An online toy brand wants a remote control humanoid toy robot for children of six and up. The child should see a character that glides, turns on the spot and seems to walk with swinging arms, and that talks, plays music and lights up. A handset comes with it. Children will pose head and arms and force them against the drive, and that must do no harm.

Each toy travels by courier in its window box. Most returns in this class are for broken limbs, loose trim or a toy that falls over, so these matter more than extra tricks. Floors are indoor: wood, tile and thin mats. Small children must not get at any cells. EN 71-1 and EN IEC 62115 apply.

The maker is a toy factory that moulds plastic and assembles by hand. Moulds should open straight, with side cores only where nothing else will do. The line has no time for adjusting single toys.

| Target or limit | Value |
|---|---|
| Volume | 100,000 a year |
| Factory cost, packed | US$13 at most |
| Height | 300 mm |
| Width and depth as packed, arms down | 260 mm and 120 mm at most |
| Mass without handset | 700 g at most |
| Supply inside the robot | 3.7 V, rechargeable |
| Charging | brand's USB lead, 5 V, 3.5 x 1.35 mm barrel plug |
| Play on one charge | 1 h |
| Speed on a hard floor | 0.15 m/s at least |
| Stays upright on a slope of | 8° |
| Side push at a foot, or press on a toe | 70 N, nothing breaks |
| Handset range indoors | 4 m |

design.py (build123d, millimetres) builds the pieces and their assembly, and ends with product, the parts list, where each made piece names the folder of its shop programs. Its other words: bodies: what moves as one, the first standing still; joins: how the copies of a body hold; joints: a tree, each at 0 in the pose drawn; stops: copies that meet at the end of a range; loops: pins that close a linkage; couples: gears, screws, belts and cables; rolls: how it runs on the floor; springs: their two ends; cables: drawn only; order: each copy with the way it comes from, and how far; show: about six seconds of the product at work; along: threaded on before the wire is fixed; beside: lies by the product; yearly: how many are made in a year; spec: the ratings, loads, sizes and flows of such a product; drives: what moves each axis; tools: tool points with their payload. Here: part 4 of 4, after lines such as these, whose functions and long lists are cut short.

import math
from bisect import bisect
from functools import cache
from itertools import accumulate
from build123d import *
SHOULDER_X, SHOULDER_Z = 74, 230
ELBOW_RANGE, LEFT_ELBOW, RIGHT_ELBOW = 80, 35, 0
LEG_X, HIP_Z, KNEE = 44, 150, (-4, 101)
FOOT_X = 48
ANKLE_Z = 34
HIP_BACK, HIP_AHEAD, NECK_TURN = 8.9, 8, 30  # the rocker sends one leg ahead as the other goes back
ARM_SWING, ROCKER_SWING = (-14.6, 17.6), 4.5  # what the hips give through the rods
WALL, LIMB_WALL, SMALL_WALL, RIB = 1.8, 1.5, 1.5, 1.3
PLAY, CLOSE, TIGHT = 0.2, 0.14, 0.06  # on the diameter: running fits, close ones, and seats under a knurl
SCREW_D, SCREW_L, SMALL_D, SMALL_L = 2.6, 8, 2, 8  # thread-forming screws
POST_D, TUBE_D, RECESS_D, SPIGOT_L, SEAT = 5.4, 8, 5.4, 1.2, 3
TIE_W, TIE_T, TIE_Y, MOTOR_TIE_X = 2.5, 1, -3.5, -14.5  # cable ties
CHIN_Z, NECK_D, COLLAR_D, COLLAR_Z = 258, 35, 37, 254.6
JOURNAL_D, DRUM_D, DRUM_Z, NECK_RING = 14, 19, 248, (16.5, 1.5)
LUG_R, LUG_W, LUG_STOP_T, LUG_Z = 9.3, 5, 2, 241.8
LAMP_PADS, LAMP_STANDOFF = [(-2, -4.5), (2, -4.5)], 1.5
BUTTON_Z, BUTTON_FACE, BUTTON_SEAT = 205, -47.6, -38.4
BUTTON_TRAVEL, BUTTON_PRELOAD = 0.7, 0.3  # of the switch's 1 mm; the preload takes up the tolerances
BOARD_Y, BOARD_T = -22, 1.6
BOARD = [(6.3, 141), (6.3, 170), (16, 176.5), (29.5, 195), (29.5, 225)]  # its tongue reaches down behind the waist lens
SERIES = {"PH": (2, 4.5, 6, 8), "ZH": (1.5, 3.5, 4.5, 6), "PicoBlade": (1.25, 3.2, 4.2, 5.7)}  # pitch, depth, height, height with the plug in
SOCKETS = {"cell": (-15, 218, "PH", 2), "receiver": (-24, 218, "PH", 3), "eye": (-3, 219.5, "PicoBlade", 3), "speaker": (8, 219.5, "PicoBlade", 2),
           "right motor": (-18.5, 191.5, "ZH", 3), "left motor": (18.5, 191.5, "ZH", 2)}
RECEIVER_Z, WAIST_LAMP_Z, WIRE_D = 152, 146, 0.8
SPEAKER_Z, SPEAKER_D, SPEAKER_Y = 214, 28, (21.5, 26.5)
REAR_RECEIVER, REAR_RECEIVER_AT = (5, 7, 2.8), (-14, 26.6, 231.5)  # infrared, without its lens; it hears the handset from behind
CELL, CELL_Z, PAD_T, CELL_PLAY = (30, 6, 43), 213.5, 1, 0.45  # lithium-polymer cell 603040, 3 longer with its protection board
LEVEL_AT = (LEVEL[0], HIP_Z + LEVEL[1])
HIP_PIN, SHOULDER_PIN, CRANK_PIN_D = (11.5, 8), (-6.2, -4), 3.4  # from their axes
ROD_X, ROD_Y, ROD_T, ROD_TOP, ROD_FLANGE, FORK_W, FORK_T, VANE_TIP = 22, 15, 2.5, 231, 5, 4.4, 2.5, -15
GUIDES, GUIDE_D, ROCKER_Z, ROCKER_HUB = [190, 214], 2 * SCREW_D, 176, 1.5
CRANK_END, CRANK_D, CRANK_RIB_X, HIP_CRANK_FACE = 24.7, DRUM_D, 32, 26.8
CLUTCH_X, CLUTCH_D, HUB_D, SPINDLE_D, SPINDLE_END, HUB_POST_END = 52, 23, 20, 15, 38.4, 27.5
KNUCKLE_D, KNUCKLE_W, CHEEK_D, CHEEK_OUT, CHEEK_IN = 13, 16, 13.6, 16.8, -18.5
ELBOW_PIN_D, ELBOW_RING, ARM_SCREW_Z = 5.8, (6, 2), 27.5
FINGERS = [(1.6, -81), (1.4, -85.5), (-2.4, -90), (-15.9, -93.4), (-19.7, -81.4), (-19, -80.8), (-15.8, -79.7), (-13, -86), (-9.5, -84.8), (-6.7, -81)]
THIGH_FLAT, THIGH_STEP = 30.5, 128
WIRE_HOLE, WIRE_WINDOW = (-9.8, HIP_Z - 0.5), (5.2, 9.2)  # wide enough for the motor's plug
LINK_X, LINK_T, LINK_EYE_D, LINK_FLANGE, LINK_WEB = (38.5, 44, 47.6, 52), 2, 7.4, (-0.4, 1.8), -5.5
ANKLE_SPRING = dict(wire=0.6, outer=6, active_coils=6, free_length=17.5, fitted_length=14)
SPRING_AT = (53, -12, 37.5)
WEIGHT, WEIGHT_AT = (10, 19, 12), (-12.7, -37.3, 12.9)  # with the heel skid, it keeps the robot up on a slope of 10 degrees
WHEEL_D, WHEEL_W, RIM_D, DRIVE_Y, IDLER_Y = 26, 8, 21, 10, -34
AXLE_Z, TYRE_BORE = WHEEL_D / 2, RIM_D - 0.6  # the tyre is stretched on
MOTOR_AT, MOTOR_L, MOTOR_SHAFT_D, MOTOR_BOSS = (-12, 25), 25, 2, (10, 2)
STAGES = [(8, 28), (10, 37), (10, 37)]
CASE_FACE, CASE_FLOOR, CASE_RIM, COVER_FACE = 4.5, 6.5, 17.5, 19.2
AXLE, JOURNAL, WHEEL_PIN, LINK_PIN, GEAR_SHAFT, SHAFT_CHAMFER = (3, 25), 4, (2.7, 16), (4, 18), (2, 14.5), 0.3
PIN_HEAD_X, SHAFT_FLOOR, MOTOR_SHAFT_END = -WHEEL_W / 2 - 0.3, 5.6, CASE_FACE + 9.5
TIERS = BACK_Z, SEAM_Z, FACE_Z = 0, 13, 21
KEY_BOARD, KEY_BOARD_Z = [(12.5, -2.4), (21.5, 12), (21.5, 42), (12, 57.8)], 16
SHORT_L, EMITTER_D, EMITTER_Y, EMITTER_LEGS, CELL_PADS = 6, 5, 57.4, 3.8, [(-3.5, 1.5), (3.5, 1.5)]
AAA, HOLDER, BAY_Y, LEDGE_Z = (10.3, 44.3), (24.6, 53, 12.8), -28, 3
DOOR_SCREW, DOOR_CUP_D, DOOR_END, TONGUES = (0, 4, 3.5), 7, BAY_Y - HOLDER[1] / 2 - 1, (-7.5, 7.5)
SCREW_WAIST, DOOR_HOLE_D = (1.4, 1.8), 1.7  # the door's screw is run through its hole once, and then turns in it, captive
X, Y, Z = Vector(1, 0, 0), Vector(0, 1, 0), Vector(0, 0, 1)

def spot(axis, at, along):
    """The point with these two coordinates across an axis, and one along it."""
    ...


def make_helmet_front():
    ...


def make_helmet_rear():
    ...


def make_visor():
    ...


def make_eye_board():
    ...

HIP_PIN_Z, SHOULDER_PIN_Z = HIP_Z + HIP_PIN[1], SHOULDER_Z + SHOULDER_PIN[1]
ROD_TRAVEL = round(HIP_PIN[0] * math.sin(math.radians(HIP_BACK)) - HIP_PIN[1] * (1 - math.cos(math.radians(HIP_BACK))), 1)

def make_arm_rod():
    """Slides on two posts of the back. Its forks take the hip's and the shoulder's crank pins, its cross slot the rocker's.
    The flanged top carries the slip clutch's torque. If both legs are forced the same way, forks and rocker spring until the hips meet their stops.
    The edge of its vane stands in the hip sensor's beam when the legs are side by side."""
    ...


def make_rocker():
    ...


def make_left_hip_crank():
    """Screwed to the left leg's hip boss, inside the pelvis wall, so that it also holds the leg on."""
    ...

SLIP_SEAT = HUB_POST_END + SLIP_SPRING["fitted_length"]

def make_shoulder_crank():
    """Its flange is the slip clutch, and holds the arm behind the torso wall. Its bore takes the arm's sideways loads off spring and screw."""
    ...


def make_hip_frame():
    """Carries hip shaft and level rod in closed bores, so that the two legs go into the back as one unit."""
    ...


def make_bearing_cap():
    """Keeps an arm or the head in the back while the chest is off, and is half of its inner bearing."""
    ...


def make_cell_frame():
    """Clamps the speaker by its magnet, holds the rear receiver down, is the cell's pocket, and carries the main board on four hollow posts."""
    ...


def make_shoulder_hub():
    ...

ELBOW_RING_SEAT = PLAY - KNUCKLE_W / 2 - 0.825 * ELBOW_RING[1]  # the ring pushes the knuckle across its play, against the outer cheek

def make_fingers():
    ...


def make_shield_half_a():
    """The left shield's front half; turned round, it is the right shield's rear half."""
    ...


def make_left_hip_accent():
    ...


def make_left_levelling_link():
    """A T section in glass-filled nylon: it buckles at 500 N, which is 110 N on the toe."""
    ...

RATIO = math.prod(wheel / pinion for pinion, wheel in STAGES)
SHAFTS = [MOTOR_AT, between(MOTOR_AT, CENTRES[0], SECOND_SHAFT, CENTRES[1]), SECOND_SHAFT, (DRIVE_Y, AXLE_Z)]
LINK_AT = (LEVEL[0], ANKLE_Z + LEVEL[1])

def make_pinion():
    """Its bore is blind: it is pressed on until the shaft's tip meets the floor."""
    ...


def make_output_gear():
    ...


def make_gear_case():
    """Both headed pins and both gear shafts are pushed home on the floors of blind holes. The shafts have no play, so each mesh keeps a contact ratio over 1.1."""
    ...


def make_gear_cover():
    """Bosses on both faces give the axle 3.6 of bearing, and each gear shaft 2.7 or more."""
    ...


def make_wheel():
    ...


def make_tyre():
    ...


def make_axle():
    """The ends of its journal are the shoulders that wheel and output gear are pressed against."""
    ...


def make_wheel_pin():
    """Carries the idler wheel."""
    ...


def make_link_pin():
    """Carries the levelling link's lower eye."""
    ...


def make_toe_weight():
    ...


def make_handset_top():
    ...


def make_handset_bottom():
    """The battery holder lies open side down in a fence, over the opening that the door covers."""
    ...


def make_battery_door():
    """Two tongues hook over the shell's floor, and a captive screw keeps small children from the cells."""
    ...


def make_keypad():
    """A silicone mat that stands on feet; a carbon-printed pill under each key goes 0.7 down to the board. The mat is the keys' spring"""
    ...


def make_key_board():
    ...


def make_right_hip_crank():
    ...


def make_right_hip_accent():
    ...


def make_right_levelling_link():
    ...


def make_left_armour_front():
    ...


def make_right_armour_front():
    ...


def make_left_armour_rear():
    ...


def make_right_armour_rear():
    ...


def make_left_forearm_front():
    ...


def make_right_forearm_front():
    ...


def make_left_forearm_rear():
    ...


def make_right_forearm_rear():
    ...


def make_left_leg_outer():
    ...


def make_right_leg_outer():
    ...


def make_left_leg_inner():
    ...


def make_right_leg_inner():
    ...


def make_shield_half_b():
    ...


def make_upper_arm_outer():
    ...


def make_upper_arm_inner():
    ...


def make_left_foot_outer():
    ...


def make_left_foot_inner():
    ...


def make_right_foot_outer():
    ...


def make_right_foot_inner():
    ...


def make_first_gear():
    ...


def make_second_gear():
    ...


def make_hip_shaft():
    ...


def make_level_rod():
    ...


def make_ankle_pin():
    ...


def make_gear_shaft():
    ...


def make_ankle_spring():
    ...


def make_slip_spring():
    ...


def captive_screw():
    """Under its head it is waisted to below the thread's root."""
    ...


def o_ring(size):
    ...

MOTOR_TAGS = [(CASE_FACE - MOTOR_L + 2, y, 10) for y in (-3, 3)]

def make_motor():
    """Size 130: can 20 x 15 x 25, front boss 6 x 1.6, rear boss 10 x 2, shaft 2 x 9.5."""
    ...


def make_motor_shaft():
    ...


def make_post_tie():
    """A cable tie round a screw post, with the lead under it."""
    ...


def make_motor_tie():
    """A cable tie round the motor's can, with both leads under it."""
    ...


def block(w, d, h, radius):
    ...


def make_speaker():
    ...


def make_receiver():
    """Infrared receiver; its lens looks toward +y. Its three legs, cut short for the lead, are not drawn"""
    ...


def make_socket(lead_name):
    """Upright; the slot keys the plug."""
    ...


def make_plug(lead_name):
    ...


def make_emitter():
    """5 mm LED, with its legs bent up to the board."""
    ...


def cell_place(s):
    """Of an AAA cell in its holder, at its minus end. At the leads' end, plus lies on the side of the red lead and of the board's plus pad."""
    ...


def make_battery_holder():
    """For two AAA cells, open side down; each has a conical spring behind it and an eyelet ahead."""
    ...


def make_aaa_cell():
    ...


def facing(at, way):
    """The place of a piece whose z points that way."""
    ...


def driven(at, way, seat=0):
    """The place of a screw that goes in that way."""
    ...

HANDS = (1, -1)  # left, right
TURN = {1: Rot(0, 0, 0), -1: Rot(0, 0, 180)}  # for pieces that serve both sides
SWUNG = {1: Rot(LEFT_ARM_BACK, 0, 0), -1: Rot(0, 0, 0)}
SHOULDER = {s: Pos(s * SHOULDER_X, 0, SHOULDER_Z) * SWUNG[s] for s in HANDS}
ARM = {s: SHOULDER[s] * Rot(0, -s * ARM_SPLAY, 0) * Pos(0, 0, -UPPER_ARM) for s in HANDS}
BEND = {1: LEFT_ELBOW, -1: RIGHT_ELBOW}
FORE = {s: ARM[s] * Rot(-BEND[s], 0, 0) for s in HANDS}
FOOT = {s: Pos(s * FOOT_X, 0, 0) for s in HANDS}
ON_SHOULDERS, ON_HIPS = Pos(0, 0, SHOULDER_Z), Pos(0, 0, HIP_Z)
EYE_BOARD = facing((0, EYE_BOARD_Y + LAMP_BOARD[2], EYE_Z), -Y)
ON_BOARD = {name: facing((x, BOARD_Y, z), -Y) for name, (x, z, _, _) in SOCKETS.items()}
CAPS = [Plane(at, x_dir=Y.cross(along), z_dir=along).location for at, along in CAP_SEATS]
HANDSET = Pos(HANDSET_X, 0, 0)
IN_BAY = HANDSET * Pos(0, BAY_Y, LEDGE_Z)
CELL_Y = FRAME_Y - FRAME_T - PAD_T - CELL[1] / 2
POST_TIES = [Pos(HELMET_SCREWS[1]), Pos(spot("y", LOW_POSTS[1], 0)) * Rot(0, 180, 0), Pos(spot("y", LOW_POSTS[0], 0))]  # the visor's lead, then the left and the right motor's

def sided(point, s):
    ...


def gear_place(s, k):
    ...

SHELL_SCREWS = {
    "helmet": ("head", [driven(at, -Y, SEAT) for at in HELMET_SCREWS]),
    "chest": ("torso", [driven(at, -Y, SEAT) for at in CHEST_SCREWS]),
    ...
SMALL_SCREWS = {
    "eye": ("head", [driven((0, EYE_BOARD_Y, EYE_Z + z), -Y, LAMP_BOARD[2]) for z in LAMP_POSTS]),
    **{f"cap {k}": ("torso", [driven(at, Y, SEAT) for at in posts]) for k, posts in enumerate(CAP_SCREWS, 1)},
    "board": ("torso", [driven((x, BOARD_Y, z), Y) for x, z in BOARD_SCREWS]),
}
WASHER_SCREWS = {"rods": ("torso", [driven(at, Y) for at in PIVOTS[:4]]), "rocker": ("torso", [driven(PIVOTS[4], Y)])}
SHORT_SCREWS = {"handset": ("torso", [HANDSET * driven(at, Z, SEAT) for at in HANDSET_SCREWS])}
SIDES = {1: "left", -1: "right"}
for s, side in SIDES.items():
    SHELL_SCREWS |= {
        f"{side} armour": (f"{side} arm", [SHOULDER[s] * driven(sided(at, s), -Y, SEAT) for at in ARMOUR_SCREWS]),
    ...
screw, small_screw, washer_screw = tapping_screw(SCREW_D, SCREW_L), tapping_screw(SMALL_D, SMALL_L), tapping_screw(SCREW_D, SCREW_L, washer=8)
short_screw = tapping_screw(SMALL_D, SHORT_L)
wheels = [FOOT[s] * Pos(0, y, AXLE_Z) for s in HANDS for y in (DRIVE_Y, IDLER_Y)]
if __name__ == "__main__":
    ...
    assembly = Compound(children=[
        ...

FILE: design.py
        ON_BOARD["receiver"] * make_plug("receiver"),  # Receiver plug-1
        ON_BOARD["eye"] * make_socket("eye"),  # Eye socket-1
        ON_BOARD["eye"] * make_plug("eye"),  # Eye plug-1
        ON_BOARD["speaker"] * make_socket("speaker"),  # Speaker socket-1
        ON_BOARD["speaker"] * make_plug("speaker"),  # Speaker plug-1
        ON_BOARD["right motor"] * make_socket("right motor"),  # Right motor socket-1
        ON_BOARD["right motor"] * make_plug("right motor"),  # Right motor plug-1
        ON_BOARD["left motor"] * make_socket("left motor"),  # Left motor socket-1
        ON_BOARD["left motor"] * make_plug("left motor"),  # Left motor plug-1
        Pos(0, 0, SPEAKER_Z) * make_speaker(),  # Speaker-1
        Pos(REAR_RECEIVER_AT) * make_receiver(),  # Rear receiver-1
        Pos() * make_cell_frame(),  # Cell frame-1
        Pos(0, CELL_Y + (CELL[1] + PAD_T) / 2, CELL_Z) * block(CELL[0] - 4, PAD_T, CELL[2] - 6, 0.1),  # Foam tape-1
        Pos(0, CELL_Y, CELL_Z) * block(*CELL, 2),  # Cell-1
        Pos(0, ROD_Y + ROD_T + 0.4, ROCKER_Z) * make_rocker(),  # Rocker-1
        *[Pos(s * ROD_X, 0, 0) * make_arm_rod() for s in HANDS],  # Arm rod
        *[place * make_bearing_cap() for place in CAPS],  # Bearing cap
        Pos() * make_hip_frame(),  # Hip frame-1
        facing((0, 0, HIP_Z), X) * make_hip_shaft(),  # Hip shaft-1
        facing((0, *LEVEL_AT), X) * make_level_rod(),  # Level rod-1
        Pos() * make_helmet_front(),  # Helmet front-1
        Pos() * make_helmet_rear(),  # Helmet rear-1
        Pos() * make_visor(),  # Visor-1
        EYE_BOARD * make_eye_board(),  # Eye board-1
        Pos(0, 0, DRUM_Z) * o_ring(NECK_RING),  # Neck ring-1
        ON_SHOULDERS * make_shoulder_crank(),  # Shoulder crank-1
        Location((0, 0, SHOULDER_Z), (0, *SHOULDER_PIN), 180) * make_shoulder_crank(),  # Shoulder crank-2
        *[facing((s * HUB_POST_END, 0, SHOULDER_Z), X * s) * make_slip_spring() for s in HANDS],  # Slip spring
        *[ON_SHOULDERS * SWUNG[s] * TURN[s] * make_shoulder_hub() for s in HANDS],  # Shoulder hub
        SHOULDER[1] * make_left_armour_front(),  # Left armour front-1
        SHOULDER[1] * make_left_armour_rear(),  # Left armour rear-1
        SHOULDER[-1] * make_right_armour_front(),  # Right armour front-1
        SHOULDER[-1] * make_right_armour_rear(),  # Right armour rear-1
        *[ARM[s] * TURN[s] * make_upper_arm_outer() for s in HANDS],  # Upper arm outer
        *[ARM[s] * TURN[s] * make_upper_arm_inner() for s in HANDS],  # Upper arm inner
        *[ARM[s] * TURN[s] * facing(((ELBOW_RING_SEAT - KNUCKLE_W / 2) / 2, 0, 0), X) * o_ring(ELBOW_RING) for s in HANDS],  # Elbow ring
        FORE[1] * make_left_forearm_front(),  # Left forearm front-1
        FORE[1] * make_left_forearm_rear(),  # Left forearm rear-1
        FORE[-1] * make_right_forearm_front(),  # Right forearm front-1
        FORE[-1] * make_right_forearm_rear(),  # Right forearm rear-1
        *[FORE[s] * TURN[s] * make_fingers() for s in HANDS],  # Fingers
        *[FORE[s] * TURN[s] * make_shield_half_a() for s in HANDS],  # Shield half A
        *[FORE[s] * TURN[-s] * make_shield_half_b() for s in HANDS],  # Shield half B
        Pos() * make_left_leg_outer(),  # Left leg outer-1
        Pos() * make_left_leg_inner(),  # Left leg inner-1
        Pos() * make_right_leg_outer(),  # Right leg outer-1
        Pos() * make_right_leg_inner(),  # Right leg inner-1
        Pos() * make_left_hip_accent(),  # Left hip accent-1
        Pos() * make_right_hip_accent(),  # Right hip accent-1
        ON_HIPS * make_left_hip_crank(),  # Left hip crank-1
        ON_HIPS * make_right_hip_crank(),  # Right hip crank-1
        Pos(LINK_X[1], *LINK_AT) * make_left_levelling_link(),  # Left levelling link-1
        Pos(-LINK_X[1], *LINK_AT) * make_right_levelling_link(),  # Right levelling link-1
        *[Pos(sided(SPRING_AT, s)) * make_ankle_spring() for s in HANDS],  # Ankle spring
        FOOT[1] * make_left_foot_outer(),  # Left foot outer-1
        FOOT[1] * make_left_foot_inner(),  # Left foot inner-1
        FOOT[-1] * make_right_foot_outer(),  # Right foot outer-1
        FOOT[-1] * make_right_foot_inner(),  # Right foot inner-1
        *[FOOT[s] * make_gear_case() for s in HANDS],  # Gear case
        *[FOOT[s] * make_gear_cover() for s in HANDS],  # Gear cover
        *[FOOT[s] * Pos(0, *MOTOR_AT) * make_motor() for s in HANDS],  # Motor
        *[gear_place(s, 0) * make_motor_shaft() for s in HANDS],  # Motor shaft
        *[gear_place(s, 0) * make_pinion() for s in HANDS],  # Pinion
        *[gear_place(s, 1) * make_first_gear() for s in HANDS],  # First gear
        *[gear_place(s, 2) * make_second_gear() for s in HANDS],  # Second gear
        *[gear_place(s, 3) * make_output_gear() for s in HANDS],  # Output gear
        *[FOOT[s] * facing((SHAFT_FLOOR + GEAR_SHAFT[1] / 2, *at), X) * make_gear_shaft() for s in HANDS for at in SHAFTS[1:3]],  # Gear shaft
        *[FOOT[s] * facing((0, *SHAFTS[3]), X) * make_axle() for s in HANDS],  # Axle
        *[place * make_wheel() for place in wheels],  # Wheel
        *[place * make_tyre() for place in wheels],  # Tyre
        *[FOOT[s] * facing((PIN_HEAD_X, IDLER_Y, AXLE_Z), X) * make_wheel_pin() for s in HANDS],  # Wheel pin
        *[FOOT[s] * facing((PIN_HEAD_X, *LINK_AT), X) * make_link_pin() for s in HANDS],  # Link pin
        *[FOOT[s] * facing((0, 0, ANKLE_Z), X) * make_ankle_pin() for s in HANDS],  # Ankle pin
        *[FOOT[s] * Pos(WEIGHT_AT) * make_toe_weight() for s in HANDS],  # Toe weight
        *[FOOT[s] * Pos(0, *MOTOR_AT) * make_motor_tie() for s in HANDS],  # Motor tie
        *[place * make_post_tie() for place in POST_TIES],  # Post tie
        HANDSET * make_handset_top(),  # Handset top-1
        HANDSET * make_handset_bottom(),  # Handset bottom-1
        HANDSET * make_battery_door(),  # Battery door-1
        HANDSET * make_keypad(),  # Keypad-1
        HANDSET * Pos(0, 0, KEY_BOARD_Z) * make_key_board(),  # Key board-1
        HANDSET * Pos(0, EMITTER_Y, SEAM_Z) * make_emitter(),  # Infrared LED-1
        IN_BAY * make_battery_holder(),  # Battery holder-1
        *[IN_BAY * cell_place(s) * make_aaa_cell() for s in HANDS],  # AAA cell
        *[place * short_screw for _, places in SHORT_SCREWS.values() for place in places],  # Short screw
        HANDSET * driven(DOOR_SCREW, Z, SMALL_WALL) * captive_screw(),  # Captive screw-1
        *[place * screw for _, places in SHELL_SCREWS.values() for place in places],  # Screw
        *[place * small_screw for _, places in SMALL_SCREWS.values() for place in places],  # Small screw
        *[place * washer_screw for _, places in WASHER_SCREWS.values() for place in places],  # Washer screw
    ])


# ================================================================ the product
ORANGE, BLACK, GREY, WHITE = "#ff6410 plastic", "#161618 plastic", "#7f7f85 plastic", "#eeeae0 plastic"


def made(names, material, finish):
    return {name: {"folder": name.lower().replace(" ", "_"), "material": material, "finish": finish} for name in names}


def handed(*names):
    return [f"{side} {name}" for name in names for side in ("Left", "Right")]


MOTOR = "DC motor, size 130, 3.7 V 6800 rpm 1.1 W, with knurled shaft and suppression capacitor"  # stalls at 1.2 mN m and 0.31 A
SWITCH = "tact switch 6 x 6 x 9.5, soft action, 1 mm travel, 12 V 5 mA"
TIE = {"bought": "cable tie 2.5 x 100, cut off at its head", "material": "PA6", "finish": WHITE, "grams": 0.15}
STAKED = [*handed("collar bar", "vent", "chest plate"), "Bezel"]
pieces = {
    **made(["Back", "Chest", "Helmet front", "Helmet rear", "Shoulder hub",
            *handed("armour front", "armour rear", "forearm front", "forearm rear", "leg outer", "leg inner", "foot outer", "foot inner")], "ABS", ORANGE),
    **made(["Pelvis", "Button", "Upper arm outer", "Upper arm inner", "Fingers", "Cell frame", "Hip frame", "Bearing cap", *handed("collar bar", "hip accent")], "ABS", BLACK),
    **made(handed("levelling link"), "PA6-GF30", BLACK),
    **made(["Gear case", "Gear cover"], "PA6", BLACK),
    **made(["Wheel", "Arm rod"], "acetal (POM)", BLACK),  # black, so that the rod's vane stops infrared
    **made(["Shield half A", "Shield half B", *handed("chest plate"), "Handset top", "Handset bottom", "Battery door"], "ABS", GREY),
    **made(handed("vent"), "ABS", "#55555c plastic"),
    **made(["Bezel"], "ABS", "#a4a4a8 plastic"),
    **made(["Visor"], "PC", "#1430d8 plastic"),
    **made(["Lens"], "PC", "#1c78c0 plastic"),  # its dye lets 940 nm through
    **made(["Rocker", "Shoulder crank", "Pinion", "First gear", "Second gear", "Output gear", *handed("hip crank")], "acetal (POM)", WHITE),
    **made(["Keypad"], "silicone", "#2cc0b8 plastic"),
    **made(["Tyre"], "rubber NR", "black rubber"),
    **made(["Gear shaft", "Axle", "Wheel pin", "Link pin"], "cold-heading steel C10C", "nickel"),
    **made(["Hip shaft", "Level rod", "Ankle pin"], "spring steel", "blackened steel"),
    **made(["Toe weight"], "mild steel S235", "zinc steel"),
    **made(["Ankle spring", "Slip spring"], "spring steel", "steel"),
    **made(["Main board", "Eye board", "Key board"], "FR4", "green"),
    "Screw": {"bought": f"TAPPING {SCREW_D}x{SCREW_L}"},
    "Small screw": {"bought": f"TAPPING {SMALL_D}x{SMALL_L}"},
    "Short screw": {"bought": f"TAPPING {SMALL_D}x{SHORT_L}"},
    "Captive screw": {"bought": "captive thread-forming screw 2 x 6, waisted 1.4 x 1.8, cross recess", "material": "steel", "finish": "zinc steel", "grams": 0.2,
                      "threads": [{"male": True, "d": SMALL_D, "pitch": -0.9, "from": [0, 0, -SCREW_WAIST[1]], "to": [0, 0, -SHORT_L]}]},
    "Washer screw": {"bought": "washer-head thread-forming screw 2.6 x 8, cross recess", "material": "steel", "finish": "zinc steel", "grams": 0.7,
                     "threads": [{"male": True, "d": SCREW_D, "pitch": -1.17, "from": [0, 0, 0], "to": [0, 0, -SCREW_L]}]},
    "Neck ring": {"bought": "ORING {}x{}".format(*NECK_RING)},  # NBR 50 Shore, greased
    "Elbow ring": {"bought": "ORING {}x{}".format(*ELBOW_RING)},  # NBR 50 Shore, dry: holds 0.1 N m, against 0.013 of the level forearm
    "Post tie": TIE,
    "Motor tie": TIE,
    "Motor": {"bought": MOTOR, "material": "steel", "finish": "zinc steel", "grams": 16.7},
    "Motor shaft": {"bought": MOTOR, "material": "steel", "finish": "steel", "grams": 0.8},
    "Switch": {"bought": SWITCH, "material": "PA6", "finish": BLACK, "grams": 0.2},
    "Switch plunger": {"bought": SWITCH, "material": "PA6", "finish": BLACK, "grams": 0.05},
    "Charging socket": {"bought": "DC socket 3.5 x 1.35, upright, three flat lugs, 5 V 1 A", "material": "PA6", "finish": BLACK, "grams": 0.8},
    "Hip sensor": {"bought": "slotted light barrier ITR9608-F, 5 mm slot", "material": "PC", "finish": BLACK, "grams": 0.6},
    **{f"{name.capitalize()} {part}": {"bought": f"{'Molex' if series == 'PicoBlade' else 'JST'} {series} {part}, {poles} poles, {2 if series == 'PH' else 1} A",
                                       "material": "PA6", "finish": WHITE, "grams": 0.1} for name, (_, _, series, poles) in SOCKETS.items() for part in ("socket", "plug")},
    "Speaker": {"bought": "speaker 28 mm, 8 ohm 0.5 W", "material": "steel", "finish": "zinc steel", "grams": 6},
    "Rear receiver": {"bought": "infrared receiver 38 kHz, 940 nm, 3 V, 5 x 7 x 4.8 with its lens", "material": "PC", "finish": BLACK, "grams": 0.2},
    # The thermistor works the cell's own protection board, so the lead has two wires.
    "Cell": {"bought": "lithium-polymer cell 603040, 3.7 V 600 mAh, with protection circuit and thermistor, pack 30 x 43 x 6", "material": "aluminium", "finish": "silver", "grams": 14},
    "Foam tape": {"bought": "double-sided foam tape 26 x 37 x 1", "material": "foam", "finish": "black foam", "grams": 0.1},
    "Infrared LED": {"bought": "infrared LED 5 mm, 940 nm, 100 mA", "material": "PC", "finish": "clear", "grams": 0.3},
    "Battery holder": {"bought": "battery holder 2 x AAA, with springs and leads, 53 x 24.6 x 12.8", "material": "PP", "finish": BLACK, "grams": 5},
    "AAA cell": {"bought": "CELL AAA"},
}
for name in STAKED:
    pieces[name]["set"] = True


def point(place, at=(0, 0, 0)):
    return [round(v, 3) for v in (place * Pos(at)).position]


def way_of(place, way):
    return [round(b - a, 3) for a, b in zip(point(place), point(place, way))]


def numbered(name, screws):
    """The copies of a screw, by the joint that they close."""
    ends = accumulate(len(places) for _, places in screws.values())
    return {joint: [f"{name}-{k + 1}" for k in range(end - len(places), end)] for (joint, (_, places)), end in zip(screws.items(), ends)}


def put(*copies, way=None, travel=60):
    return {"put": list(copies)} | ({"from": list(way), "travel": travel} if way else {})


def tied(*copies):
    return {"put": list(copies), "in_place": "tied"}


def group(name, *steps):
    return {"group": name, "steps": list(steps)}


def hinge(name, on, moves, at, axis=X, **more):
    return {"name": name, "type": "hinge", "on": on, "moves": moves, "at": list(at), "axis": list(axis), **more}


def slide(name, on, moves, at, axis, travel):
    return {"name": name, "type": "slide", "on": on, "moves": moves, "at": list(at), "axis": list(axis), "range": travel}


screws = numbered("Screw", SHELL_SCREWS) | numbered("Small screw", SMALL_SCREWS) | numbered("Washer screw", WASHER_SCREWS) | numbered("Short screw", SHORT_SCREWS)
handset = [*(f"{name}-1" for name in ("Handset top", "Handset bottom", "Battery door", "Keypad", "Key board", "Infrared LED", "Battery holder")),
           "AAA cell-1", "AAA cell-2", *screws["handset"], "Captive screw-1"]
sockets, plugs = ([f"{name.capitalize()} {part}-1" for name in SOCKETS] for part in ("socket", "plug"))
trim = [f"{name}-1" for name in handed("collar bar", "vent", "chest plate")]
bodies = {"torso": ["Back-1"], "head": ["Helmet front-1", "Helmet rear-1", "Visor-1", "Eye board-1", "Post tie-1", "Neck ring-1"],
          "button": ["Button-1", "Switch plunger-1"], "rocker": ["Rocker-1"]}
joins = [*([copy, "Chest-1", "stake"] for copy in trim), ["Bezel-1", "Pelvis-1", "stake"], ["Foam tape-1", "Cell frame-1", "glue"], ["Cell-1", "Foam tape-1", "glue"],
         ["Post tie-1", "Helmet front-1", "tie"], ["Post tie-2", "Cell frame-1", "tie"], ["Post tie-3", "Cell frame-1", "tie"], ["Button-1", "Switch plunger-1", "press"],
         *([copy, "Main board-1", "solder"] for copy in ["Switch-1", "Charging socket-1", "Hip sensor-1", *sockets]), ["Infrared LED-1", "Key board-1", "solder"],
         *([plug, socket, "press"] for plug, socket in zip(plugs, sockets))]  # a plug holds by its contacts and two small detents
joints = [hinge("neck", "torso", "head", (0, 0, COLLAR_Z), Z, range=[-NECK_TURN, NECK_TURN], holds_by=["Neck ring-1", "Bearing cap-3"]),
          slide("button", "torso", "button", (0, BUTTON_SEAT, BUTTON_Z), Y, [0, BUTTON_TRAVEL]) | {"holds_by": ["Switch-1", "Switch plunger-1"]},
          hinge("rocker", "torso", "rocker", (0, ROD_Y + ROD_T, ROCKER_Z), Y, range=[-ROCKER_SWING, ROCKER_SWING])]
stops = [{"joint": "neck", "at": s * NECK_TURN, "between": ["Helmet rear-1", "Back-1"]} for s in HANDS]
loops, couples, drives, springs, wheels, limbs = [], [], [], [], [], []

for n, (s, side) in enumerate(SIDES.items(), 1):
    own, out, inward = side.capitalize(), X * s, X * -s
    leg, foot, arm, forearm, rod, link, crank = (f"{side} {name}" for name in ("leg", "foot", "arm", "forearm", "rod", "link", "crank"))
    first, second = 2 * n - 1, 2 * n  # of the pieces that a foot has two of
    shields = [f"Shield half A-{n}", f"Shield half B-{n}"][::s]  # front, rear
    bodies |= {
        rod: [f"Arm rod-{n}"], crank: [f"Shoulder crank-{n}"], link: [f"{own} levelling link-1"],
        arm: [f"Shoulder hub-{n}", f"Slip spring-{n}", f"{own} armour front-1", f"{own} armour rear-1", f"Upper arm outer-{n}", f"Upper arm inner-{n}", f"Elbow ring-{n}"],
        forearm: [f"{own} forearm front-1", f"{own} forearm rear-1", f"Fingers-{n}", *shields],
        leg: [f"{own} leg outer-1", f"{own} leg inner-1", f"{own} hip accent-1", f"{own} hip crank-1", f"Ankle spring-{n}"],
        foot: [f"{own} foot outer-1", f"{own} foot inner-1", f"Gear case-{n}", f"Gear cover-{n}", f"Motor-{n}", f"Motor tie-{n}", f"Toe weight-{n}", f"Ankle pin-{n}",
               f"Wheel pin-{n}", f"Link pin-{n}", f"Gear shaft-{first}", f"Gear shaft-{second}"],
        f"{side} wheel": [f"Axle-{n}", f"Output gear-{n}", f"Wheel-{first}", f"Tyre-{first}"], f"{side} idler": [f"Wheel-{second}", f"Tyre-{second}"],
        f"{side} second gear": [f"Second gear-{n}"], f"{side} first gear": [f"First gear-{n}"], f"{side} rotor": [f"Motor shaft-{n}", f"Pinion-{n}"]}
    joins += [[f"Motor tie-{n}", f"Motor-{n}", "tie"]]
    joins += [[a, b, "press"] for a, b in [  # each on a knurl
        (f"Pinion-{n}", f"Motor shaft-{n}"), (f"Output gear-{n}", f"Axle-{n}"), (f"Wheel-{first}", f"Axle-{n}"),
        (f"Wheel pin-{n}", f"Gear case-{n}"), (f"Link pin-{n}", f"Gear case-{n}")]]
    swing = [-HIP_AHEAD, HIP_BACK]
    train = [f"{side} {name}" for name in ("rotor", "first gear", "second gear", "wheel")]
    gears = [f"{name}-{n}" for name in ("Pinion", "First gear", "Second gear", "Output gear")]
    joints += [
        hinge(f"{side} hip", "torso", leg, (s * THIGH_FLAT, 0, HIP_Z), range=swing, holds_by="load"),  # the wheels swing it, and bring it back by the hip sensor
        hinge(f"{side} ankle", leg, foot, (s * FOOT_X, 0, ANKLE_Z), -X, range=swing),
        hinge(link, "torso", link, (s * LINK_X[1], *LEVEL_AT), range=swing),
        slide(rod, "torso", rod, (s * ROD_X, ROD_Y, GUIDES[0]), Z, [-ROD_TRAVEL, ROD_TRAVEL]),
        hinge(f"{side} shoulder", "torso", crank, (s * CRANK_RIB_X, 0, SHOULDER_Z), range=list(ARM_SWING)),
        hinge(f"{side} arm pose", crank, arm, (s * CLUTCH_X, 0, SHOULDER_Z), holds_by=[f"Shoulder crank-{n}", f"Shoulder hub-{n}"]),
        hinge(f"{side} elbow", arm, forearm, point(ARM[s]), way_of(ARM[s], -X), range=[-BEND[s], ELBOW_RANGE - BEND[s]], holds_by=[f"Elbow ring-{n}", f"{own} forearm front-1"]),
        hinge(f"{side} idler", foot, f"{side} idler", (s * FOOT_X, IDLER_Y, AXLE_Z)),
        *(hinge(name, foot, name, (s * FOOT_X + CASE_FLOOR, *at)) for name, at in zip(train, SHAFTS))]
    stops += [*({"joint": f"{side} hip", "at": at, "between": [f"{own} leg inner-1", shell]} for at, shell in zip(swing, ("Pelvis-1", "Back-1"))),
              {"joint": f"{side} elbow", "at": -BEND[s], "between": [f"{own} forearm rear-1", f"Upper arm outer-{n}"]},
              {"joint": f"{side} elbow", "at": ELBOW_RANGE - BEND[s], "between": [f"{own} forearm front-1", f"Upper arm outer-{n}"]}]
    loops += [{"between": [link, foot], "at": [s * FOOT_X, *LINK_AT], "axis": list(X)},
              {"type": "slot", "between": [rod, leg], "at": [s * ROD_X, HIP_PIN[0], HIP_PIN_Z], "axis": list(X), "along": list(Y)},
              {"type": "slot", "between": [rod, crank], "at": [s * ROD_X, SHOULDER_PIN[0], SHOULDER_PIN_Z], "axis": list(X), "along": list(Y)},
              {"type": "slot", "between": [rod, "rocker"], "at": [s * ROD_X, ROD_Y + ROD_T / 2, ROCKER_Z], "axis": list(Y), "along": list(X)}]
    couples += [{"follows": train[k], "drive": train[k + 1], "ratio": -STAGES[k][1] / STAGES[k][0], "between": gears[k:k + 2]} for k in (2, 1, 0)]
    # The gears run in grease. Behind the diode the motor has 3.4 V: 0.18 m/s running free. A turn on the spot asks 0.011 N m; the tyre slips at 0.02, before the motor stalls.
    drives += [{"joint": f"{side} wheel", "by": [f"Motor-{n}", f"Motor shaft-{n}"], "rated": 0.015, "peak": 0.035, "speed": round(6800 * 3.4 / 3.7 * 6 / RATIO)}]
    seat = sided(SPRING_AT, s)
    springs += [{"copy": f"Ankle spring-{n}", "from": [foot, list(seat)], "to": [leg, list(seat + Z * ANKLE_SPRING["fitted_length"])]},
                {"copy": f"Slip spring-{n}", "from": [arm, [s * HUB_POST_END, 0, SHOULDER_Z]], "to": [crank, [s * SLIP_SEAT, 0, SHOULDER_Z]]}]
    wheels += [[f"{side} wheel", f"Tyre-{first}"], [f"{side} idler", f"Tyre-{second}"]]
    front, back = way_of(FORE[s], -Y), way_of(FORE[s], Y)
    shells = [f"{own} foot inner-1", f"{own} foot outer-1"][::s]  # toward -x, toward +x
    limbs += [
        group(f"{side} motor", put(f"Motor-{n}", f"Motor shaft-{n}"), put(gears[0], way=X), tied(f"Motor tie-{n}")),
        group(f"{side} weighted shell", put(shells[0]), put(f"Toe weight-{n}", way=X), put(*screws[f"{side} weight"], way=X)),
        group(f"{side} axle", put(f"Axle-{n}"), put(gears[3], way=X)),
        *(group(f"{side} wheel {k}", put(f"Wheel-{k}"), put(f"Tyre-{k}", way=X)) for k in (first, second)),
        group(f"{side} outer leg", put(f"{own} leg outer-1"), put(f"{own} hip accent-1", way=inward), put(*screws[f"{side} accent"], way=inward)),
        group(leg, put(f"Gear case-{n}"), put(f"@{side} motor", way=-X), put(f"Gear shaft-{first}", f"Gear shaft-{second}", way=X), put(gears[1], way=X), put(gears[2], way=X),
              put(f"@{side} axle", way=X), put(f"@{side} wheel {first}", way=-X), put(f"@{side} wheel {second}", way=-X), put(f"{own} levelling link-1", way=-X),
              put(f"Wheel pin-{n}", f"Link pin-{n}", way=-X), put(f"Gear cover-{n}", way=X), put(*screws[f"{side} gearbox"], way=X), put(f"Ankle pin-{n}", way=X),
              put(f"@{side} outer leg", way=out), put(f"Ankle spring-{n}", way=inward), put(f"{own} leg inner-1", way=inward), put(*screws[leg], way=inward),
              put(shells[1], way=X), put(f"@{side} weighted shell", way=-X), put(*screws[foot], way=inward),
              put(f"{own} hip crank-1", way=inward), put(*screws[f"{side} hip"], way=inward)),
        group(f"{side} elbow", put(f"{own} forearm front-1"), put(f"Fingers-{n}", way=back), put(f"{own} forearm rear-1", way=back), put(*screws[forearm], *screws[f"{side} hand"], way=back),
              put(f"Upper arm outer-{n}", way=way_of(ARM[s], out)), put(f"Elbow ring-{n}", way=way_of(ARM[s], inward)), put(f"Upper arm inner-{n}", way=way_of(ARM[s], inward)),
              put(*screws[f"{side} upper arm"], way=way_of(ARM[s], inward)), put(shields[0], way=front), put(*screws[f"{side} front shield"], way=front),
              put(shields[1], way=back), put(*screws[f"{side} rear shield"], way=back)),
        group(arm, put(f"{own} armour front-1"), put(f"@{side} elbow", way=way_of(ARM[s], Y)), put(f"Shoulder hub-{n}", way=way_of(ARM[s], Y)),
              put(f"{own} armour rear-1", way=way_of(ARM[s], Y)), put(*screws[f"{side} armour"], way=way_of(ARM[s], Y)),
              put(f"Shoulder crank-{n}", way=inward), put(f"Slip spring-{n}", way=inward), put(*screws[f"{side} clutch"], way=inward))]
for joint, (body, _) in (SHELL_SCREWS | SMALL_SCREWS | WASHER_SCREWS).items():
    bodies[body] += screws[joint]

# The back lies open side up, and each unit is screwed down in it before the next comes. Every lead is plugged in view; chest and pelvis carry none.
order = [
    *limbs,
    group("legs", put("Hip frame-1"), put("Hip shaft-1", "Level rod-1", way=X, travel=100), put("@left leg", way=X), put("@right leg", way=-X)),
    group("head", put("Helmet front-1"), put("Visor-1", way=Y), put("Eye board-1", way=Y), put(*screws["eye"], way=Y), tied("Post tie-1"),
          put("Helmet rear-1", way=Y), put(*screws["helmet"], way=Y), put("Neck ring-1", way=-Z)),
    group("board", put("Main board-1"), put("Switch-1", "Switch plunger-1", way=-Y), put("Charging socket-1", *sockets, way=-Y), put("Hip sensor-1", way=Y), put("Button-1", way=-Y)),
    group("chest", put("Chest-1"), put(*trim, way=-Y)),
    group("pelvis", put("Pelvis-1"), put("Lens-1", way=-Y), put("Bezel-1", way=-Y)),
    put("Back-1"), put("Rocker-1", way=-Y), put(*screws["rocker"], way=-Y), put("Arm rod-1", "Arm rod-2", way=-Y), put(*screws["rods"], way=-Y),
    put("Speaker-1", "Rear receiver-1", way=-Y), put("Cell frame-1", way=-Y), put(*screws["frame"], way=-Y), put("Foam tape-1", way=-Y), put("Cell-1", way=-Y),
    put("@legs", way=-Y, travel=100), put(*screws["hip frame"], way=-Y), tied("Post tie-2", "Post tie-3"),
    *(step for k, unit in enumerate(("@left arm", "@right arm", "@head"), 1)
      for step in (put(unit, way=-Y, travel=100), put(f"Bearing cap-{k}", way=-Y), put(*screws[f"cap {k}"], way=-Y))),
    put("@board", way=-Y), put(*screws["board"], way=-Y), put(*plugs, way=-Y),
    put("@chest", way=-Y), put(*screws["chest"], way=Y), put("@pelvis", way=-Y), put(*screws["pelvis"], way=Y),
    group("key board", put("Key board-1"), put("Infrared LED-1", way=-Z)),
    group("handset", put("Handset top-1"), put("Keypad-1", way=-Z), put("@key board", way=-Z), put("Battery holder-1", way=-Z), put("Handset bottom-1", way=-Z),
          put(*screws["handset"], way=-Z), put("AAA cell-1", "AAA cell-2", way=-Z),
          {"put": ["Battery door-1"], "turn": {"at": point(HANDSET, (0, DOOR_END - PLAY, SMALL_WALL)), "axis": list(-X), "angle": 5}, "path": [[0, 3, -0.3], [0, 0, -30]]},
          put("Captive screw-1", way=-Z)),
    put("@handset", way=X)]

show = [
    {"move": {"button": BUTTON_TRAVEL}, "seconds": 0.3}, {"move": {"button": 0}, "light": True, "seconds": 0.3},
    {"move": {"left hip": 0.3 - HIP_AHEAD, "roll": 40}, "seconds": 0.6}, {"move": {"left hip": HIP_BACK - 0.4, "roll": 100}, "seconds": 0.8},
    {"move": {"left hip": 0.3 - HIP_AHEAD, "roll": 160}, "seconds": 0.8}, {"move": {"left hip": 0, "roll": 200}, "seconds": 0.5},
    {"move": {"neck": 25, "right arm pose": -100, "right elbow": 70, "left elbow": 40}, "seconds": 1.1},
    {"move": {"neck": -25, "right arm pose": 0, "right elbow": 0, "left arm pose": -90, "left elbow": 0, "roll": 100}, "seconds": 1.1},
    {"move": {"neck": 0, "left arm pose": 0, "roll": 0}, "seconds": 1}]


def lead(*stations, middle=None):
    """A red and a black wire side by side, with room for one of another colour in the middle. A station is body, place, heading, and the red wire's offset from the middle."""
    return [{"d": WIRE_D, "finish": f"{colour} plastic", "through": [[body, list(Vector(at) + Vector(off) * s), list(Vector(way).normalized())] for body, at, way, off in stations]}
            for s, colour in ((1, "red"), (-1, "black"), (0, middle)) if colour]


def plugged(name, s=1):
    """A lead leaves the first and the last pole of its plug."""
    x, z, series, poles = SOCKETS[name]
    pitch, _, _, top = SERIES[series]
    return "torso", (x, BOARD_Y - top, z), -Y, X * (s * pitch * (poles - 1) / 2)


def over_board(name, apart=X / 2):
    """From a plug at the board's top, back over its edge."""
    x, z, series, _ = SOCKETS[name]
    return plugged(name), ("torso", (x, BOARD_Y - SERIES[series][3] - 3, z + 3.5), Z, apart), ("torso", (x, BOARD_Y - 2, BOARD[-1][1] + 3), Y, apart)


def under_tie(k, y):
    """Where a lead passes between a post and its tie."""
    return point(POST_TIES[k], (-POST_D / 2 - WIRE_D / 2 - 0.1, y, 0))


def motor_lead(s):
    leg, foot, (x, y, z) = f"{SIDES[s]} leg", f"{SIDES[s]} foot", MOTOR_TAGS[0]
    on_motor = lambda along, up, back=0: point(FOOT[s] * Pos(0, *MOTOR_AT), (along, back, z + up))
    tie, across = 1 if s > 0 else 2, X * (s / 2)
    return lead(plugged(f"{SIDES[s]} motor", s), ("torso", (s * 18.5, -30.8, 187.5), -Z, across), ("torso", (s * 20.5, -27, 180), (s * 0.3, 1, -0.6), across),
                ("torso", (s * 20, -18, 179), (-s * 0.4, 1, 0.4), (s * 0.35, 0, 0.35)),
                ("torso", under_tie(tie, TIE_Y - TIE_W - 1.5), Y, Z * 0.42), ("torso", under_tie(tie, TIE_Y + 0.5), Y, Z * 0.42), ("torso", (s * 16, 1.5, 180), -Z, Y / 2),
                ("torso", (s * 19, -9, 163), (s * 0.1, -0.3, -1), Y / 2), ("torso", (s * 25, *WIRE_HOLE), X * s, Y / 2),
                (leg, (s * (THIGH_FLAT + 2), *WIRE_HOLE), X * s, Y / 2), (leg, (s * 38, -7, 141), -Z, Y / 2), (leg, (s * 39, -4, 129), (0, 0.3, -1), Y / 2),
                (leg, (s * 39, 3, 104), -Z, Y / 2), (leg, (s * 44 - 2, -3, 64), (0, -0.1, -1), Y / 2), (leg, (s * FOOT_X - 9, -4, 43), (-0.2, -0.2, -1), Y / 2),
                (foot, on_motor(MOTOR_TIE_X + 2.8, 3.4), -Z, Y * -y), (foot, on_motor(MOTOR_TIE_X, 0), -X, Y * -y), (foot, on_motor(x, 0), -X, Y * -y))


# Rails: VBAT, 3.7 V from the protected cell through a resettable fuse of 1.1 A; 0.45 A in play, 1.05 A with both motors stalled and sound on.
#        VM, for the bridges, from VBAT through a Schottky diode, and clamped at 14 V. When the toy is pushed, no current goes back to the cell:
#            at 0.8 m/s the motors give 13 V and don't brake, so the gears carry only their friction.
#        +3V0 from the board's regulator, 30 mA, for controller and sound memory; the controller switches it on to both infrared receivers and the hip sensor.
#        VBUS, 5 V 0.3 A from the charging socket through a diode, for the charger; while it is there the controller locks the motors out.
# Right and left motor: bridges A and B of the TB6612 (1.2 A; a stalled motor takes 0.35 A on a full cell), each by a 28 AWG pair through pelvis, hip and leg.
# Visor lamp: a transistor, and a 28 AWG pair through the neck. Speaker: a class-D amplifier on VBAT, 0.4 W, and a 28 AWG pair.
# Waist lamp, front receiver and hip sensor sit on the main board. The rear receiver has a 28 AWG lead of three wires and its own input; the controller obeys either.
# Handset: 3 V from two AAA cells, 80 mA in pulses. It sends NEC frames on 38 kHz: address 0, and the key's number, 1 to 9, for as long as it is held.
# The hip sensor tells which foot is ahead. The controller times each stride from its edge, trims the wheels by it in a glide,
# and after a turn creeps the leading foot back until the edge returns. It ramps the motors over 0.5 s and lets them coast. The programs are left out
# The chest button sits on the board; it wakes the controller, or stops both bridges and puts it to sleep. There are no brakes or fans.
HALF = X / 2
cables = [
    *lead(*over_board("cell"), ("torso", (-12, -8, 234), (0, 1, 0.7), HALF), ("torso", (-10, 2, 239), Y, HALF), ("torso", (-9, CELL_Y - 3.4, CELL_Z + CELL[2] / 2 - 1), (0, 1, -1), X)),
    *lead(*over_board("eye"), ("torso", (-1, -8, 232), (0, 1, 0.6), HALF), ("head", (0, 0, LUG_Z), Z, HALF), ("head", (0, 0, COLLAR_Z), Z, HALF), ("head", (3, 1, 263), (1, 0, 0.7), -Z * 0.45),
          ("head", under_tie(0, TIE_Y), -Y, -Z * 0.42), ("head", under_tie(0, TIE_Y - TIE_W - 0.5), -Y, -Z * 0.42), ("head", (7.4, -9.2, 267.6), Z, -Y * 0.42),
          ("head", (7.4, -6.4, 270.4), Y, Z * 0.42), ("head", (4, 2, 272), -X, Y * 0.45), ("head", point(EYE_BOARD, (0, LAMP_PADS[0][1], 0)), -Y, X * LAMP_PADS[0][0])),
    *lead(*over_board("speaker"), ("torso", (9, -6, 234), (0, 1, 0.6), HALF), ("torso", (9.5, 13, 239.5), Y, HALF), ("torso", (8, 19.2, 232), -Z, HALF),
          ("torso", (6, SPEAKER_Y[0] + 2.4, SPEAKER_Z + 7), Y, X * 1.5)),
    *lead(*over_board("receiver", X), ("torso", (-19, -8, 236), (0.25, 1, 0.4), X), ("torso", (-14, 13, 239.5), Y, X),
          ("torso", Vector(REAR_RECEIVER_AT) + Vector(0, -REAR_RECEIVER[2] / 2, REAR_RECEIVER[1] / 2), -Z, X * 1.6), middle="#eeeae0"),
    *motor_lead(1), *motor_lead(-1),
    *lead(("torso", point(IN_BAY, (0, HOLDER[1] / 2, 8.5)), Y, X * CELL_PADS[0][0]), ("torso", point(HANDSET, (0, CELL_PADS[0][1], KEY_BOARD_Z)), Z, X * CELL_PADS[0][0]))]

product = {
    "name": "Remote-controlled toy humanoid robot", "yearly": 100000, "pieces": pieces, "bodies": bodies, "joins": joins, "joints": joints, "stops": stops,
    "loops": loops, "couples": couples, "drives": drives, "springs": springs, "rolls": {"along": list(-Y), "wheels": wheels},
    "tools": [{"on": f"Fingers-{n}", "at": point(FORE[s] * TURN[s], spot("y", FINGERS[2], 0)), "payload_kg": 0} for n, s in enumerate(HANDS, 1)],  # the hands hold nothing
    "beside": handset, "cables": cables, "order": order, "show": show,
    "spec": {"size": [None, None, 300], "grams": 550, "volts": 3.7, "run_hours": 1},
}
